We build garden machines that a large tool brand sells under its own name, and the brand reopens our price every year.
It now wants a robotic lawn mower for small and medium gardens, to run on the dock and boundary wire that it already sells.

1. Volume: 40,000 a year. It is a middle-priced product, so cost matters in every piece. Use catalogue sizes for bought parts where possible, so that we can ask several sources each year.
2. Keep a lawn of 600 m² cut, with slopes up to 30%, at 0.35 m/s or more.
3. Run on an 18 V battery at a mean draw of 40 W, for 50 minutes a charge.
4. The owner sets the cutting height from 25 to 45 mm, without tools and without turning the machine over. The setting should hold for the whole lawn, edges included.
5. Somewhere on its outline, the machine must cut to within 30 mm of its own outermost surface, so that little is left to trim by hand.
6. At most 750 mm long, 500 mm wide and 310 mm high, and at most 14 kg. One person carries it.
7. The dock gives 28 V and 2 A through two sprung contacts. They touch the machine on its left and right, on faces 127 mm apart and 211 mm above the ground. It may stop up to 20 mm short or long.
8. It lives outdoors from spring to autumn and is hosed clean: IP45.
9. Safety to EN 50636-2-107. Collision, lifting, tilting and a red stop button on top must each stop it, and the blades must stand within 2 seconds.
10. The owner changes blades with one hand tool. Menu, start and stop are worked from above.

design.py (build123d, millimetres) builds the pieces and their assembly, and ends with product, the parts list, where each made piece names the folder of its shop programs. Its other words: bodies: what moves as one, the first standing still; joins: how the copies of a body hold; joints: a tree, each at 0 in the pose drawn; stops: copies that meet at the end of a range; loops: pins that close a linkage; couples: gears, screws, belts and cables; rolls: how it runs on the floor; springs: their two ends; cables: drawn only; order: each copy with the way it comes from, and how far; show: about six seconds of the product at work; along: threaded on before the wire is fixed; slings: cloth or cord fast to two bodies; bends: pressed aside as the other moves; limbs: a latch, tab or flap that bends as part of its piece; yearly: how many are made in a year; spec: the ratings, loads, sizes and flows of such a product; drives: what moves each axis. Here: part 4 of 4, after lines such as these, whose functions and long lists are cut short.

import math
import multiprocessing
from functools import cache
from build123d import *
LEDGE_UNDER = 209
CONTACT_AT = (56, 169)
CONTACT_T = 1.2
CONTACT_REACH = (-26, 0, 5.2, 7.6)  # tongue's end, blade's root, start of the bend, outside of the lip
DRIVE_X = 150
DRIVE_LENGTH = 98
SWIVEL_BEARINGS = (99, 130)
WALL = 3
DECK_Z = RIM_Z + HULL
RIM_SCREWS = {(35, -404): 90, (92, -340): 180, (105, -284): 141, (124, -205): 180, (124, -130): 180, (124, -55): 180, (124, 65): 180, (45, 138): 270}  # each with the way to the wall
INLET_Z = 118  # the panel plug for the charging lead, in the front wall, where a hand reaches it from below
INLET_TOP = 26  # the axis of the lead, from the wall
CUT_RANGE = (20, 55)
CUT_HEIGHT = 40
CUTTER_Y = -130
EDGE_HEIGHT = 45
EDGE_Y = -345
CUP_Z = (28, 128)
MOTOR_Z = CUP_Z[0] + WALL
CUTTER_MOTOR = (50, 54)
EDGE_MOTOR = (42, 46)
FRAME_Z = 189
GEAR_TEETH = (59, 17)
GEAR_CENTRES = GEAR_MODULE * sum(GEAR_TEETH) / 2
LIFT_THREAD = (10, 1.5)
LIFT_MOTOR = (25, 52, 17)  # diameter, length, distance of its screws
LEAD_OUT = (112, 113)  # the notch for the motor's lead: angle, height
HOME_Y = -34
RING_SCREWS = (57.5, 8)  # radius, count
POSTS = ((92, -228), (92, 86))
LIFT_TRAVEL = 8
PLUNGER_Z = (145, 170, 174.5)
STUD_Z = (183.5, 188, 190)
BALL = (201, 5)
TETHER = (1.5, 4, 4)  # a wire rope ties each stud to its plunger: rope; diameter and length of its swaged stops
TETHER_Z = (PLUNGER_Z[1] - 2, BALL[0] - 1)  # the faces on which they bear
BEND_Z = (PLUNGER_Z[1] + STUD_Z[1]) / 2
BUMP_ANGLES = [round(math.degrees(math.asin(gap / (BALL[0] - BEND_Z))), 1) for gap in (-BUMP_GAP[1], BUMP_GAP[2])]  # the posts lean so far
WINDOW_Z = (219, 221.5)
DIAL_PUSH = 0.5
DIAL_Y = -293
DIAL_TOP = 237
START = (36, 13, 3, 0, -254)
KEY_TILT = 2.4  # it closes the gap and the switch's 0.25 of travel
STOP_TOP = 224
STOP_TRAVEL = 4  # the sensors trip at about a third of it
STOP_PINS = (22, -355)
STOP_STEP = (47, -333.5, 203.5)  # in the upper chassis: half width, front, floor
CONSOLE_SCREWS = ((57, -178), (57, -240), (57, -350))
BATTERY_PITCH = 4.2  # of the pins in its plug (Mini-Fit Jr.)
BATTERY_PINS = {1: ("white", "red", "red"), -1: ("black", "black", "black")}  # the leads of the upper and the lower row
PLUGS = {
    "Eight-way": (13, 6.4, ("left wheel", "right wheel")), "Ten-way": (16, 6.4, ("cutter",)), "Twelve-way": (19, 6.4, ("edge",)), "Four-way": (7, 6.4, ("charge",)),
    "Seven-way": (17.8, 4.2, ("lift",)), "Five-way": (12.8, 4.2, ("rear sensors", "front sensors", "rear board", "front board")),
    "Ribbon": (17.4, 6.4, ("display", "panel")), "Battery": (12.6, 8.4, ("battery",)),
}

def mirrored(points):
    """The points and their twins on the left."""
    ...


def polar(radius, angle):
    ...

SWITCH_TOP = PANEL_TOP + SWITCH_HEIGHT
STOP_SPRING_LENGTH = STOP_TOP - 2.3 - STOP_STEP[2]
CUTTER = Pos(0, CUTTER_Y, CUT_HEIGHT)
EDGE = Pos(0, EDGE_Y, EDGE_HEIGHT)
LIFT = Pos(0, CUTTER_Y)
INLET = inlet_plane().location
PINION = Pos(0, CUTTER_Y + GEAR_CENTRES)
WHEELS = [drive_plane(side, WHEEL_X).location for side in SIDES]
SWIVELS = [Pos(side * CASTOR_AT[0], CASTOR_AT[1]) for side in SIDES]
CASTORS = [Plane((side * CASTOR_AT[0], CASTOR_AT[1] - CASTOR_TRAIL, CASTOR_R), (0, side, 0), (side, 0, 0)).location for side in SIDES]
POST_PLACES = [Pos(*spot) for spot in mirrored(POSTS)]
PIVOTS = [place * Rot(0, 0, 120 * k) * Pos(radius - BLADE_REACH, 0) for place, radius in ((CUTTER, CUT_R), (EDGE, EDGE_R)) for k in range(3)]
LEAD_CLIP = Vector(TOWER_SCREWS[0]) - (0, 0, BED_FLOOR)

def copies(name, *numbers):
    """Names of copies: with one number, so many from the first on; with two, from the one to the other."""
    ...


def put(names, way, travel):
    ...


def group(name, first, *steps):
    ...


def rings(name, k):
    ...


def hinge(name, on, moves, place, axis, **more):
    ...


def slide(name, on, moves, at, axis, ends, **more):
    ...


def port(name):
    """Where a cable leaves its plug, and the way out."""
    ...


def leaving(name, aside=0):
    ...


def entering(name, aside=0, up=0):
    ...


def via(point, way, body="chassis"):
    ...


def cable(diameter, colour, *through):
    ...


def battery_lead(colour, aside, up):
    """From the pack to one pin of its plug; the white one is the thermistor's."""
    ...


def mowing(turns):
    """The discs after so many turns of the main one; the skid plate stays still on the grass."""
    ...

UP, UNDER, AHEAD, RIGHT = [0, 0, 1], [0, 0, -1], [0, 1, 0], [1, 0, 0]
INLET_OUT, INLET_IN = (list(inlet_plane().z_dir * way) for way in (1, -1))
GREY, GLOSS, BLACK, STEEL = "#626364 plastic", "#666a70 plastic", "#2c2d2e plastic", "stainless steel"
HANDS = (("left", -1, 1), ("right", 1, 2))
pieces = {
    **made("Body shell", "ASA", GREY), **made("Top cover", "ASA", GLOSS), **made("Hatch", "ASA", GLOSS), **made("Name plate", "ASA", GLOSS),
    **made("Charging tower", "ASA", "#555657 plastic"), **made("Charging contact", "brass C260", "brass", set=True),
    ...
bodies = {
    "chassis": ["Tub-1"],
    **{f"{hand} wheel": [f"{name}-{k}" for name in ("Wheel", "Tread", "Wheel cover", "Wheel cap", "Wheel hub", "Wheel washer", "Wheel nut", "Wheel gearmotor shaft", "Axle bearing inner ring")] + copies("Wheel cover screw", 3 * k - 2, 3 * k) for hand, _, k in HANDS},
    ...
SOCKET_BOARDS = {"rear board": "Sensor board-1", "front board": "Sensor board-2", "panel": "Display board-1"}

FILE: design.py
CONNECTORS = [(name, f"{kind} socket-{k}", f"{kind} plug-{k}") for kind, (_, _, names) in PLUGS.items() for k, name in enumerate(names, 1)]


def sockets_on(board_copy):
    return [put(header, list(port(name)[1]), 12) for name, header, _ in CONNECTORS if SOCKET_BOARDS.get(name, "Main board-1") == board_copy]


def plugs_on(*board_copies, rise=0):
    """rise: how far they are lowered before they are pushed in."""
    steps = [(mate, port(name)[1]) for name, _, mate in CONNECTORS if SOCKET_BOARDS.get(name, "Main board-1") in board_copies]
    return [{"put": [mate], "path": [list(way * 9), [0, 0, rise]]} if rise else put(mate, list(way), 9) for mate, way in steps]


joins = [
    ["Vent membrane-1", "Tub-1", "weld"], ["Battery pad-1", "Battery-1", "glue"], ["Start key-1", "Window-1", "overmould"], ["Dial-1", "Encoder shaft-1", "press"],
    ["Stop magnet-1", "Stop button-1", "glue"], ["Home magnet-1", "Lift yoke-1", "glue"], ["Home sensor-1", "Lift frame-1", "glue"],
    ["Lift nut-1", "Lift yoke-1", "press"], ["Height gear-1", "Lift screw-1", "press"], ["Pinion-1", "Lift gearmotor shaft-1", "press"],
    ["Lift bearing-1", "Lift frame-1", "press"], ["Lift bearing inner ring-1", "Lift screw-1", "press"], ["Skid bearing-1", "Skid hub-1", "press"],
    ["Lift circlip-1", "Lift screw-1", "snap"], *([bush, "Lift yoke-1", "press"] for bush in copies("Guide bush", 2)),
    *([f"Buffer-{k}", "Handle-1" if k < 3 else "Comb guard-1", "press"] for k in range(1, 4)),  # they are stretched over their horns
    ["Lower bellows tie-1", "Bellows-1", "clamp"], ["Bellows-1", "Motor cup-1", "clamp"],
    *([part, "Display board-1", "solder"] for part in ("Display-1", "Start switch-1", "Encoder-1")),
    *([header, SOCKET_BOARDS.get(name, "Main board-1"), "solder"] for name, header, _ in CONNECTORS),
    *([mate, header, "press"] for _, header, mate in CONNECTORS),  # their sprung contacts and latches hold them
    *([f"Blade insert-{k}", "Main disc-1" if k < 4 else "Edge disc-1", "press"] for k in range(1, 7)),  # knurled, and melted in
]

for hand, _, k in HANDS:
    joins += [[f"Tread-{k}", f"Wheel-{k}", "overmould"], [f"Wheel cap-{k}", f"Wheel cover-{k}", "snap"], [f"Guide rod-{k}", "Tub-1", "press"], [f"Swivel cap-{k}", "Tub-1", "press"], [f"Bump magnet-{k}", "Body shell-1", "glue"]]
    joins += [[f"Castor tyre-{k}", f"Castor wheel-{k}", "press"]]  # it is stretched over the wheel's ridge
    joins += [[f"Axle bearing-{k}", f"Drive housing-{k}", "press"], [f"Shaft seal-{k}", f"Drive housing-{k}", "press"]]
    joins += [[f"Axle bearing inner ring-{k}", f"Wheel gearmotor shaft-{k}", "glue"]]  # a slip fit with retaining compound, so that no press bears on the gearbox
    joins += [[f"Charging contact-{k}", "Charging tower-1", "stake"], [f"Contact terminal-{k}", f"Charging contact-{k}", "press"]]  # the terminal is a sprung sleeve
    joins += [[f"Swivel bearing inner ring-{2 * k}", f"{hand.title()} castor stem-1", "press"]]  # a slip fit: its balls keep it under the circlip
    for n in (2 * k - 1, 2 * k):
        joins += [[f"Swivel bearing-{n}", "Tub-1", "press"], [f"Castor bearing-{n}", f"Castor wheel-{k}", "press"], *([f"{name}-{n}", f"{hand.title()} castor stem-1", "snap"] for name in ("Swivel circlip", "Castor circlip"))]
for k in range(1, 5):
    joins += [[f"Post magnet-{k}", f"Plunger-{k}", "glue"], [f"Bending spring-{k}", f"Plunger-{k}", "press"], [f"Bending spring-{k}", f"Ball stud-{k}", "press"]]
    joins += [[f"Post boot-{k}", f"Post cap-{k}", "press"]]  # its cuffs are stretched over the cap and the stud

joints = [
    *(hinge(f"{hand} wheel", "chassis", f"{hand} wheel", WHEELS[k - 1], [-1, 0, 0]) for hand, _, k in HANDS),
    *(hinge(f"{hand} swivel", "chassis", f"{hand} stem", SWIVELS[k - 1] * Pos(0, 0, SWIVEL_BEARINGS[0]), UP) for hand, _, k in HANDS),
    *(hinge(f"{hand} castor", f"{hand} stem", f"{hand} castor", CASTORS[k - 1], [-1, 0, 0]) for hand, _, k in HANDS),
    slide("cutting height", "chassis", "carriage", [0, CUTTER_Y, CUT_HEIGHT + CUP_Z[1]], UP, [end - CUT_HEIGHT for end in CUT_RANGE]),
    hinge("lift screw", "chassis", "lift screw", LIFT * Pos(0, 0, FRAME_Z), UP),
    hinge("lift pinion", "chassis", "pinion", PINION * Pos(0, 0, FRAME_Z), UP),
    hinge("main disc", "carriage", "main disc", CUTTER, UP),
    hinge("skid plate", "main disc", "skid", CUTTER, UP),
    hinge("edge disc", "chassis", "edge disc", EDGE, UP),
    *(hinge(f"blade {k}", "main disc" if k < 4 else "edge disc", f"blade {k}", place, UP, slack=True) for k, place in enumerate(PIVOTS, 1)),
    slide("body lift", "chassis", "plungers", [*POSTS[0], DECK_Z], UP, [0, LIFT_TRAVEL]),
    *(hinge(f"post {k}", "plungers", f"stud {k}", place * Pos(0, 0, BEND_Z), RIGHT, range=BUMP_ANGLES, flexes=f"Bending spring-{k}") for k, place in enumerate(POST_PLACES, 1)),
    {"name": "body", "type": "ball", "on": "stud 1", "moves": "body", "at": [*mirrored(POSTS)[0], BALL[0]], "axis": UP},
    slide("stop", "chassis", "stop button", [0, STOP_PINS[1], STOP_TOP], UP, [-STOP_TRAVEL, 0]),
    {"name": "dial", "type": "turn-slide", "on": "chassis", "moves": "dial", "at": [0, DIAL_Y, DIAL_TOP], "axis": UP, "range": [-DIAL_PUSH, 0]},
]

order = [
    {"put": ["Tub-1"]}, put("Vent membrane-1", UNDER, 15), put("Vent cap-1", UNDER, 15), put(copies("Vent screw", 2), UNDER, 15),
    *(put(rings("Swivel bearing", n), UNDER if n % 2 else UP, 40) for n in range(1, 5)),
    group("panel plug", "Panel plug-1", put("Panel plug seal-1", INLET_IN, 15)), put("@panel plug", INLET_OUT, 30), put("Panel plug nut-1", INLET_IN, 12),
    put("Battery-1", UP, 90), put("Battery pad-1", UP, 70), put("Battery bracket-1", UP, 70), put(copies("Bracket screw", 2), UP, 70),
]
for hand, side, k in HANDS:
    out, back = [side, 0, 0], [-side, 0, 0]
    order += [
        group(f"{hand} drive", f"Drive housing-{k}", put(rings("Axle bearing", k), out, 20), put([f"Wheel gearmotor-{k}", f"Wheel gearmotor shaft-{k}"], back, 100),
              *(put(copies(name, 4 * k - 3, 4 * k), out, 30) for name in ("Sealing washer", "Gearmotor screw")), put(f"Shaft seal-{k}", out, 60), put(f"Motor gasket-{k}", back, 90)),
        put(f"@{hand} drive", out, 120), put(copies("Housing screw", 4 * k - 3, 4 * k), out, 40),
    ]
order += [
    group("edge drive", "Edge motor housing-1", put("Motor seal-2", UP, 30), put(["Edge motor-1", "Edge motor shaft-1"], UP, 60), put(copies("Sealing washer", 12, 14), UNDER, 20), put(copies("Motor screw", 4, 6), UNDER, 20), put("Motor gasket-3", UP, 60)),
    put("@edge drive", UNDER, 60), put(copies("Edge housing screw", 4), UNDER, 30), put(copies("Guide rod", 2), UP, 50),
    group("yoke", "Lift yoke-1", put("Lift nut-1", UNDER, 30), put("Home magnet-1", UP, 10), put("Guide bush-1", UNDER, 15), put("Guide bush-2", UP, 15)),
    group("carriage", "Motor cup-1", put("Motor seal-1", UP, 110), put(["Cutting motor-1", "Cutting motor shaft-1"], UP, 140), put(copies("Sealing washer", 9, 11), UNDER, 20), put(copies("Motor screw", 3), UNDER, 20), put("@yoke", UP, 30), put(copies("Yoke screw", 4), UP, 20)),
    put("@carriage", UP, 170),
    group("height drive", "Lift frame-1", put(rings("Lift bearing", 1), UP, 15), put("Lift screw-1", UNDER, 80), put("Lift circlip-1", UP, 15), put("Bearing plate-1", UP, 15), put(copies("Bearing plate screw", 2), UP, 20),
          put(["Lift gearmotor-1", "Lift gearmotor shaft-1"], UNDER, 75), put(copies("Lift motor screw", 2), UP, 20),
          put("Home sensor-1", UP, 20), put("Height gear-1", UP, 20), put("Pinion-1", UP, 20)),
    put("@height drive", UP, 80), put(copies("Frame screw", 4), UP, 90),
    put("Bellows-1", UNDER, 90), put("Bellows ring-1", UNDER, 70), put(copies("Bellows screw", RING_SCREWS[1]), UNDER, 60), {"put": ["Lower bellows tie-1"], "in_place": "tied"},
    group("main board", "Main board-1", *sockets_on("Main board-1")), put("@main board", UP, 120), *plugs_on("Main board-1", rise=110), put("Sealing cord-1", UP, 60),
    group("display board", "Display board-1", put(["Display-1", "Start switch-1"], UP, 20), put(["Encoder-1", "Encoder shaft-1"], UP, 20), *sockets_on("Display board-1")),
    *(group(f"sensor board {k}", f"Sensor board-{k}", *sockets_on(f"Sensor board-{k}")) for k in (1, 2)),
    group("window", "Window-1", put("Start key-1", UNDER, 15), put("Encoder seal-1", UNDER, 10)),
    group("stop button", "Stop button-1", put("Stop magnet-1", UNDER, 10)),
    # Each tether is threaded up through its post, and its upper stop is swaged on while the bending spring is held short
    *(group(f"post {k}", f"Plunger-{k}", put(f"Lift spring-{k}", UP, 35), put(f"Post seal-{k}", UP, 20), put(f"Post cap-{k}", UP, 30), put(f"Bending spring-{k}", UP, 20), put(f"Ball stud-{k}", UP, 20),
            put(f"Tether stop-{2 * k - 1}", UNDER, 35), put(f"Tether stop-{2 * k}", UP, 10), put(f"Post magnet-{k}", UNDER, 10)) for k in range(1, 5)),
    group("upper chassis", "Upper chassis-1", put("@display board", UNDER, 100), put("@sensor board 1", UNDER, 20), put("@sensor board 2", UNDER, 20), put(copies("Board screw", 8), UNDER, 80),
          *plugs_on("Display board-1", "Sensor board-1", "Sensor board-2"),
          put("Window gasket-1", UP, 30), put("@window", UP, 30), put("Dial-1", UP, 20), put(copies("Stop spring", 2), UP, 40), put("@stop button", UP, 35), put("Console-1", UP, 35), put(copies("Console screw", 2 * len(CONSOLE_SCREWS)), UP, 40),
          *(put(f"@post {k}", UP, 40) for k in range(1, 5)), put(copies("Post screw", 8), UP, 50), put(copies("Post boot", 4), UP, 45)),
    put("@upper chassis", UP, 100), put(copies("Rim screw", 2 * len(RIM_SCREWS)), UP, 90),
    put(["Comb guard-1", "Disc guard-1"], UNDER, 60), put(copies("Guard screw", 8), UNDER, 60),
    put("Handle-1", UNDER, 60), put(copies("Handle screw", 4), UNDER, 30), put(copies("Buffer", 2), UP, 35), put("Buffer-3", UP, 31),
]
for k, name in enumerate(("Main disc", "Edge disc"), 1):
    three = (3 * k - 2, 3 * k)
    order += [
        group(name.lower(), f"{name}-1", put(copies("Blade insert", *three), UNDER, 15), put(f"Disc hub-{k}", UP, 20), put(copies("Disc screw", *three), UNDER, 25), put(copies("Blade", *three), UNDER, 10), put(copies("Blade screw", *three), UNDER, 15)),
        put(f"@{name.lower()}", UNDER, 50),
    ]
order += [
    group("skid hub", "Skid hub-1", put(rings("Skid bearing", 1), UNDER, 15)), put("@skid hub", UNDER, 20),
    put(copies("Spindle washer", 2), UNDER, 20), put(copies("Spindle screw", 2), UNDER, 25), put("Skid plate-1", UNDER, 15), put("Skid cap-1", UNDER, 15), put(copies("Skid screw", 3), UNDER, 20),
]
for hand, side, k in HANDS:
    out, back, first, second = [side, 0, 0], [-side, 0, 0], 2 * k - 1, 2 * k
    order += [
        group(f"{hand} castor wheel", f"Castor wheel-{k}", put(f"Castor tyre-{k}", out, 50), put(rings("Castor bearing", first), back, 20), put(rings("Castor bearing", second), out, 20)),
        group(f"{hand} castor", f"{hand.title()} castor stem-1", put(f"Swivel circlip-{first}", UP, 55), put(f"Castor circlip-{first}", out, 45), put(f"@{hand} castor wheel", out, 50), put(f"Castor circlip-{second}", out, 15)),
        put(f"@{hand} castor", UNDER, 70), put(f"Swivel circlip-{second}", UP, 40), put(f"Swivel cap-{k}", UP, 15),
        group(f"{hand} wheel", f"Wheel-{k}", put(f"Tread-{k}", out, 45), put(f"Wheel cover-{k}", out, 25), put(copies("Wheel cover screw", 3 * k - 2, 3 * k), back, 35)),
        put(f"Wheel hub-{k}", out, 50), put(f"@{hand} wheel", out, 50), put(f"Wheel washer-{k}", out, 25), put(f"Wheel nut-{k}", out, 25), put(f"Wheel cap-{k}", out, 20),
    ]
order += [
    group("tower", "Charging tower-1", *(step for _, side, k in HANDS for step in (put(f"Charging contact-{k}", [side, 0, 0], 45), put(f"Contact terminal-{k}", [-side, 0, 0], 12)))),
    group("rear band", "Rear band-1", {"put": ["Rear flap-1"], "path": [[0, 12, 0], [0, 0, -35]]}, put(copies("Flap screw", 2), AHEAD, 30)),
    group("body", "Body shell-1", put(copies("Ball socket", 4), UNDER, 30), put(copies("Socket plate", 4), UNDER, 30), put(copies("Socket screw", 8), UNDER, 30), put(copies("Bump magnet", 2), UNDER, 30),
          put("Top cover-1", UP, 40), put(["Hatch-1", "Name plate-1"], UP, 30), put("@tower", UP, 60), put("Lead clip-1", UNDER, 20), put(copies("Cover screw", 15), UNDER, 40),
          put("@rear band", UNDER, 80), put("Front bumper-1", UNDER, 30), put(copies("Bumper screw", 10), UNDER, 40)),
    put("@body", UP, 240),
    put("Cable socket-1", INLET_OUT, 20),  # it hangs on the body's lead, and is screwed on through the handle's opening
]

MOTOR_END = DRIVE_X - DRIVE_LENGTH
LEAD_WAY = (*polar(1, LEAD_OUT[0]), 0)
CLIP_EYE = LEAD_CLIP + (0, -11, -3.5)
POLES = (("black", -1), ("red", 1))

# The cables that end on the lid lie in loops, so that they are plugged while it is held 150 above the tub.
# Supply. Battery 18 V, 2.5 Ah, 20 A: a lead of 1 mm2 for each of the plug's two plus and three minus pins, and the thermistor's, to the main board; fuse 15 A. The drives and the logic take 2.2 A in the mean,
# 7.1 A with all at their rating, and 13.4 A with all at the current limits of their bridges.
# Main switch: a FET behind the fuse parts the battery from the bridges and the logic. A push on the dial closes it, and the controller holds it;
# it lets go after a long push, or when the battery is low. Switched off, the mower takes 0.1 mA.
# Dock 28 V, 2 A: from the contacts by a two-core lead with a slack loop, and the sealed panel plug, to a charger that needs no controller:
# 2.2 A up to 20.8 V, a tenth of that into a flat battery, and only from 0 to 45 degrees C at the thermistor.
# Logic 3.3 V, 0.4 A: step-down converter on the main board, fed by the battery or the dock, passed on by the ribbon and the two sensor cables.
# Left and right wheel (1.4 A, limit 2.7 A), main disc (2.6 A, limit 4.7 A), edge disc (1.4 A, limit 2.7 A): a three-phase bridge each on the main board,
# by an eight-core cable with three phases, three Hall signals and their supply. The bridges brake by shorting the winding; three brake FETs carry the main disc's braking current.
# Height (0.3 A, limit 0.5 A): an H-bridge, by a six-core cable with the encoder; the home sensor's lead shares its plug.
# Stop button: two Hall sensors with window comparators on the display board, by the ribbon. Either of them, a lost magnet, a broken lead or the controller's
# watchdog drops a latch on the main board, which at once brakes wheels and discs and cuts the lift, and keeps them so until the start key is pressed.
# Lift and boundary wire: two Hall sensors and a coil on each sensor board, by a cable each.
# Collision: two three-axis Hall sensors on the main board read the shift of two magnets in the body. Tilt: the accelerometer on the main board.
cables = [
    *(cable(5, "grey", via((side * MOTOR_END, 0, 131), (-side, 0, 0)), via((side * 32, -3, 151), UP), via((side * 54, -4, 172), (side, 0, 0)), entering(f"{hand} wheel")) for hand, side, _ in HANDS),
    cable(5, "black", via(Vector(0, CUTTER_Y, CUT_HEIGHT + MOTOR_Z + CUTTER_MOTOR[1]) + Vector(LEAD_WAY) * 9, UP, "carriage"), via(Vector(0, CUTTER_Y, CUT_HEIGHT + LEAD_OUT[1] + 4.5) + Vector(LEAD_WAY) * 36, LEAD_WAY, "carriage"),
          via((-34, -48, 150), (-0.7, 0.7, 0)), via((-64, -18, 160), (0, 1, 0.4)), entering("cutter")),
    cable(4.5, "black", via((0, EDGE_Y + 8, EDGE_HEIGHT + MOTOR_Z + EDGE_MOTOR[1]), UP), via((18, -312, 140), (0.6, 0.8, 0)), via((70, -245, 108), (0.4, 0.9, -0.1)), via((90, -180, 104), AHEAD), via((90, -90, 104), AHEAD), via((78, -40, 155), (-0.2, 0.7, 0.7)), entering("edge")),
    cable(3.5, "grey", leaving("rear board"), via((15, -232, 104), (-1, -0.2, 0)), via((-45, -245, 104), (-1, -0.2, 0)), via((-58, -262, 106), (0, -1, 0)), via((-40, -278, 108), RIGHT), via((35, -272, 114), (1, 0.3, 0)), via((68, -240, 114), (0.4, 0.9, 0)),
          via((90, -180, 112), AHEAD), via((90, -90, 112), AHEAD), via((70, -45, 165), (-0.5, 0.6, 0.6)), entering("rear sensors")),
    cable(3.5, "grey", leaving("front board"), via((56, 86, 105), RIGHT), via((76, 90, 107), (1, 0.4, 0)), via((76, 106, 110), (-1, 0.3, 0)), via((30, 102, 103), (-1, 0, 0)), via((-30, 102, 103), (-1, 0, 0)), via((-74, 104, 110), (-1, -0.2, 0)),
          via((-76, 86, 109), (1, -0.2, 0)), via((-36, 86, 109), RIGHT), entering("front sensors")),
    cable(4.5, "grey", via((LIFT_MOTOR[0] / 2, CUTTER_Y + GEAR_CENTRES, 142), RIGHT), via((26, -50, 150), (0, 1, 0.4)), entering("lift", -3)),
    cable(2, "white", via((9, CUTTER_Y + HOME_Y, FRAME_Z + WALL + 2), RIGHT), via((56, -158, 194), (1, 0.3, 0)), via((70, -120, 192), AHEAD), via((40, -30, 184), (-0.5, 1, -0.1)), entering("lift", 3)),
    cable(1.2, "grey", leaving("panel"), via((-25, -215, 162), (0, -1, -0.2)), via((-25, -275, 158), (0, -1, 0)), via((-38, -292, 158), (-1, 0, 0)), via((-52, -275, 158), AHEAD), via((-56, -215, 160), AHEAD), via((-75, -160, 170), AHEAD), via((-72, -70, 182), (0.2, 1, 0)), entering("display")),
    *(battery_lead(colour, column * BATTERY_PITCH, row * BATTERY_PITCH / 2) for row, colours in BATTERY_PINS.items() for column, colour in enumerate(colours, -1)),
    *(cable(2.2, colour, leaving("charge", side * 1.5), via((8 + side * 1.5, 88, INLET_Z), (-0.4, 1, 0)), via((INLET * Pos(side * 1.5, 0, -8)).position, INLET_OUT)) for colour, side in POLES),
    cable(4.5, "black", via((INLET * Pos(26, 0, INLET_TOP)).position, RIGHT), via((62, 156, 122), (1, 0.2, 0.3)), via((78, 156, 140), UP), via((72, 140, 170), (-0.2, -0.8, 0.6), "body"), via((62, 116, 190), (-0.5, -0.8, 0.3), "body"), via(CLIP_EYE + (8, 0, 0), (-1, 0, 0), "body"), via(CLIP_EYE - (4.5, 0, 0), (-1, 0, 0), "body")),
    *({**cable(TETHER[0], "grey", via((*spot, TETHER_Z[0] - TETHER[2]), UP, "plungers"), via((*spot, PLUNGER_Z[2]), UP, "plungers"), *(via((*spot, z), UP, f"stud {k}") for z in (STUD_Z[0], TETHER_Z[1] + TETHER[2]))), "finish": STEEL}
      for k, spot in enumerate(mirrored(POSTS), 1)),
    *(cable(2.2, colour, via(CLIP_EYE + (-4.5, 0, side * 1.1), (-1, 0, 0), "body"), via((8 + side * 2, 113, 197 + side), (-0.7, 0.7, 0.15), "body"), via((side * 3, 130, 203), AHEAD, "body"),
            via((side * (CONTACT_AT[0] + CONTACT_REACH[0] - 10), CONTACT_AT[1], LEDGE_UNDER - CONTACT_T / 2), (side, 0, 0), "body")) for colour, side in POLES),
]

product = {
    "name": "Robotic lawn mower with edge disc",
    "yearly": 40000,
    "pieces": pieces,
    "bodies": bodies,
    "joins": joins,
    "joints": joints,
    "loops": [{"between": [f"stud {k}", "body"], "type": "ball", "at": [*spot, BALL[0]], "axis": UP} for k, spot in enumerate(mirrored(POSTS), 1) if k > 1],
    "limbs": [{"name": "start", "of": "Start key-1", "box": [[2 - START[0] / 2, START[4] - 4, SWITCH_TOP], [4, START[4] + 4, WINDOW_Z[1] + 2]], "at": [2 - START[0] / 2, START[4], WINDOW_Z[1]], "axis": AHEAD, "range": [0, KEY_TILT]}],
    "slings": [["Bellows-1", "chassis", "carriage"]],
    "bends": [[f"Post boot-{k}", f"Ball stud-{k}"] for k in range(1, 5)],
    "couples": [
        {"follows": "lift screw", "drive": "cutting height", "ratio": -360 / LIFT_THREAD[1], "between": ["Lift screw-1", "Lift nut-1"]},
        {"follows": "lift pinion", "drive": "lift screw", "ratio": -GEAR_TEETH[0] / GEAR_TEETH[1], "between": ["Pinion-1", "Height gear-1"]},
    ],
    "stops": [
        {"joint": "cutting height", "at": CUT_RANGE[0] - CUT_HEIGHT, "between": ["Lift yoke-1", "Tub-1"]},
        {"joint": "cutting height", "at": CUT_RANGE[1] - CUT_HEIGHT, "between": ["Lift yoke-1", "Lift frame-1"]},
        {"joint": "body lift", "at": 0, "between": ["Plunger-1", "Upper chassis-1"]},
        {"joint": "body lift", "at": LIFT_TRAVEL, "between": ["Plunger-1", "Post cap-1"]},
        {"joint": "post 1", "at": BUMP_ANGLES[0], "between": ["Rear band-1", "Buffer-3"]},
        {"joint": "post 1", "at": BUMP_ANGLES[1], "between": ["Front bumper-1", "Buffer-1"]},
        {"joint": "stop", "at": 0, "between": ["Stop button-1", "Console-1"]},
        {"joint": "stop", "at": -STOP_TRAVEL, "between": ["Stop button-1", "Upper chassis-1"]},
    ],
    "springs": [
        *({"copy": f"Lift spring-{k}", "from": ["plungers", [*spot, PLUNGER_Z[0]]], "to": ["chassis", [*spot, DECK_Z]]} for k, spot in enumerate(mirrored(POSTS), 1)),
        *({"copy": f"Bending spring-{k}", "from": ["plungers", [*spot, PLUNGER_Z[1]]], "to": [f"stud {k}", [*spot, STUD_Z[1]]]} for k, spot in enumerate(mirrored(POSTS), 1)),
        *({"copy": f"Stop spring-{k}", "from": ["chassis", [*spot, STOP_STEP[2]]], "to": ["stop button", [*spot, STOP_STEP[2] + STOP_SPRING_LENGTH]]} for k, spot in enumerate(mirrored([STOP_PINS]), 1)),
    ],
    "rolls": {"along": AHEAD, "wheels": [[f"{hand} {kind}", f"{tyre}-{k}"] for kind, tyre in (("wheel", "Tread"), ("castor", "Castor tyre")) for hand, _, k in HANDS]},
    "drives": [
        *({"joint": f"{hand} wheel", "by": [f"Wheel gearmotor-{k}", f"Wheel gearmotor shaft-{k}"], "rated": 4.5, "peak": 8, "speed": 192} for hand, _, k in HANDS),
        {"joint": "main disc", "by": ["Cutting motor-1", "Cutting motor shaft-1"], "rated": 0.165, "peak": 0.3, "speed": 13800},
        {"joint": "edge disc", "by": ["Edge motor-1", "Edge motor shaft-1"], "rated": 0.063, "peak": 0.12, "speed": 18000},
        {"joint": "cutting height", "by": ["Lift gearmotor-1", "Lift gearmotor shaft-1"], "rated": 150, "peak": 290, "speed": 2},
    ],
    "cables": cables,
    "order": order,
    "show": [
        {"move": {"dial.turn": 120}, "seconds": 0.6},
        {"move": {"cutting height": CUT_RANGE[1] - CUT_HEIGHT, "start": KEY_TILT}, "seconds": 0.7},
        {"move": {"cutting height": CUT_RANGE[0] - CUT_HEIGHT, "start": 0, **mowing(2)}, "seconds": 1.2},
        {"move": {"roll": 600, **mowing(9)}, "seconds": 2.2, "steady": True},
        {"move": {"post 1": BUMP_ANGLES[1], **mowing(10)}, "seconds": 0.3},
        {"move": {"post 1": 0, "roll": 400, "left swivel": 180, "right swivel": -180, **mowing(13)}, "seconds": 1.2},
        {"move": {"stop": -STOP_TRAVEL}, "seconds": 0.4},
    ],
    "spec": {"size": [440, 680, 280], "grams": 12400, "volts": 18, "watts": 40, "ip": 45, "run_hours": 0.83},
}
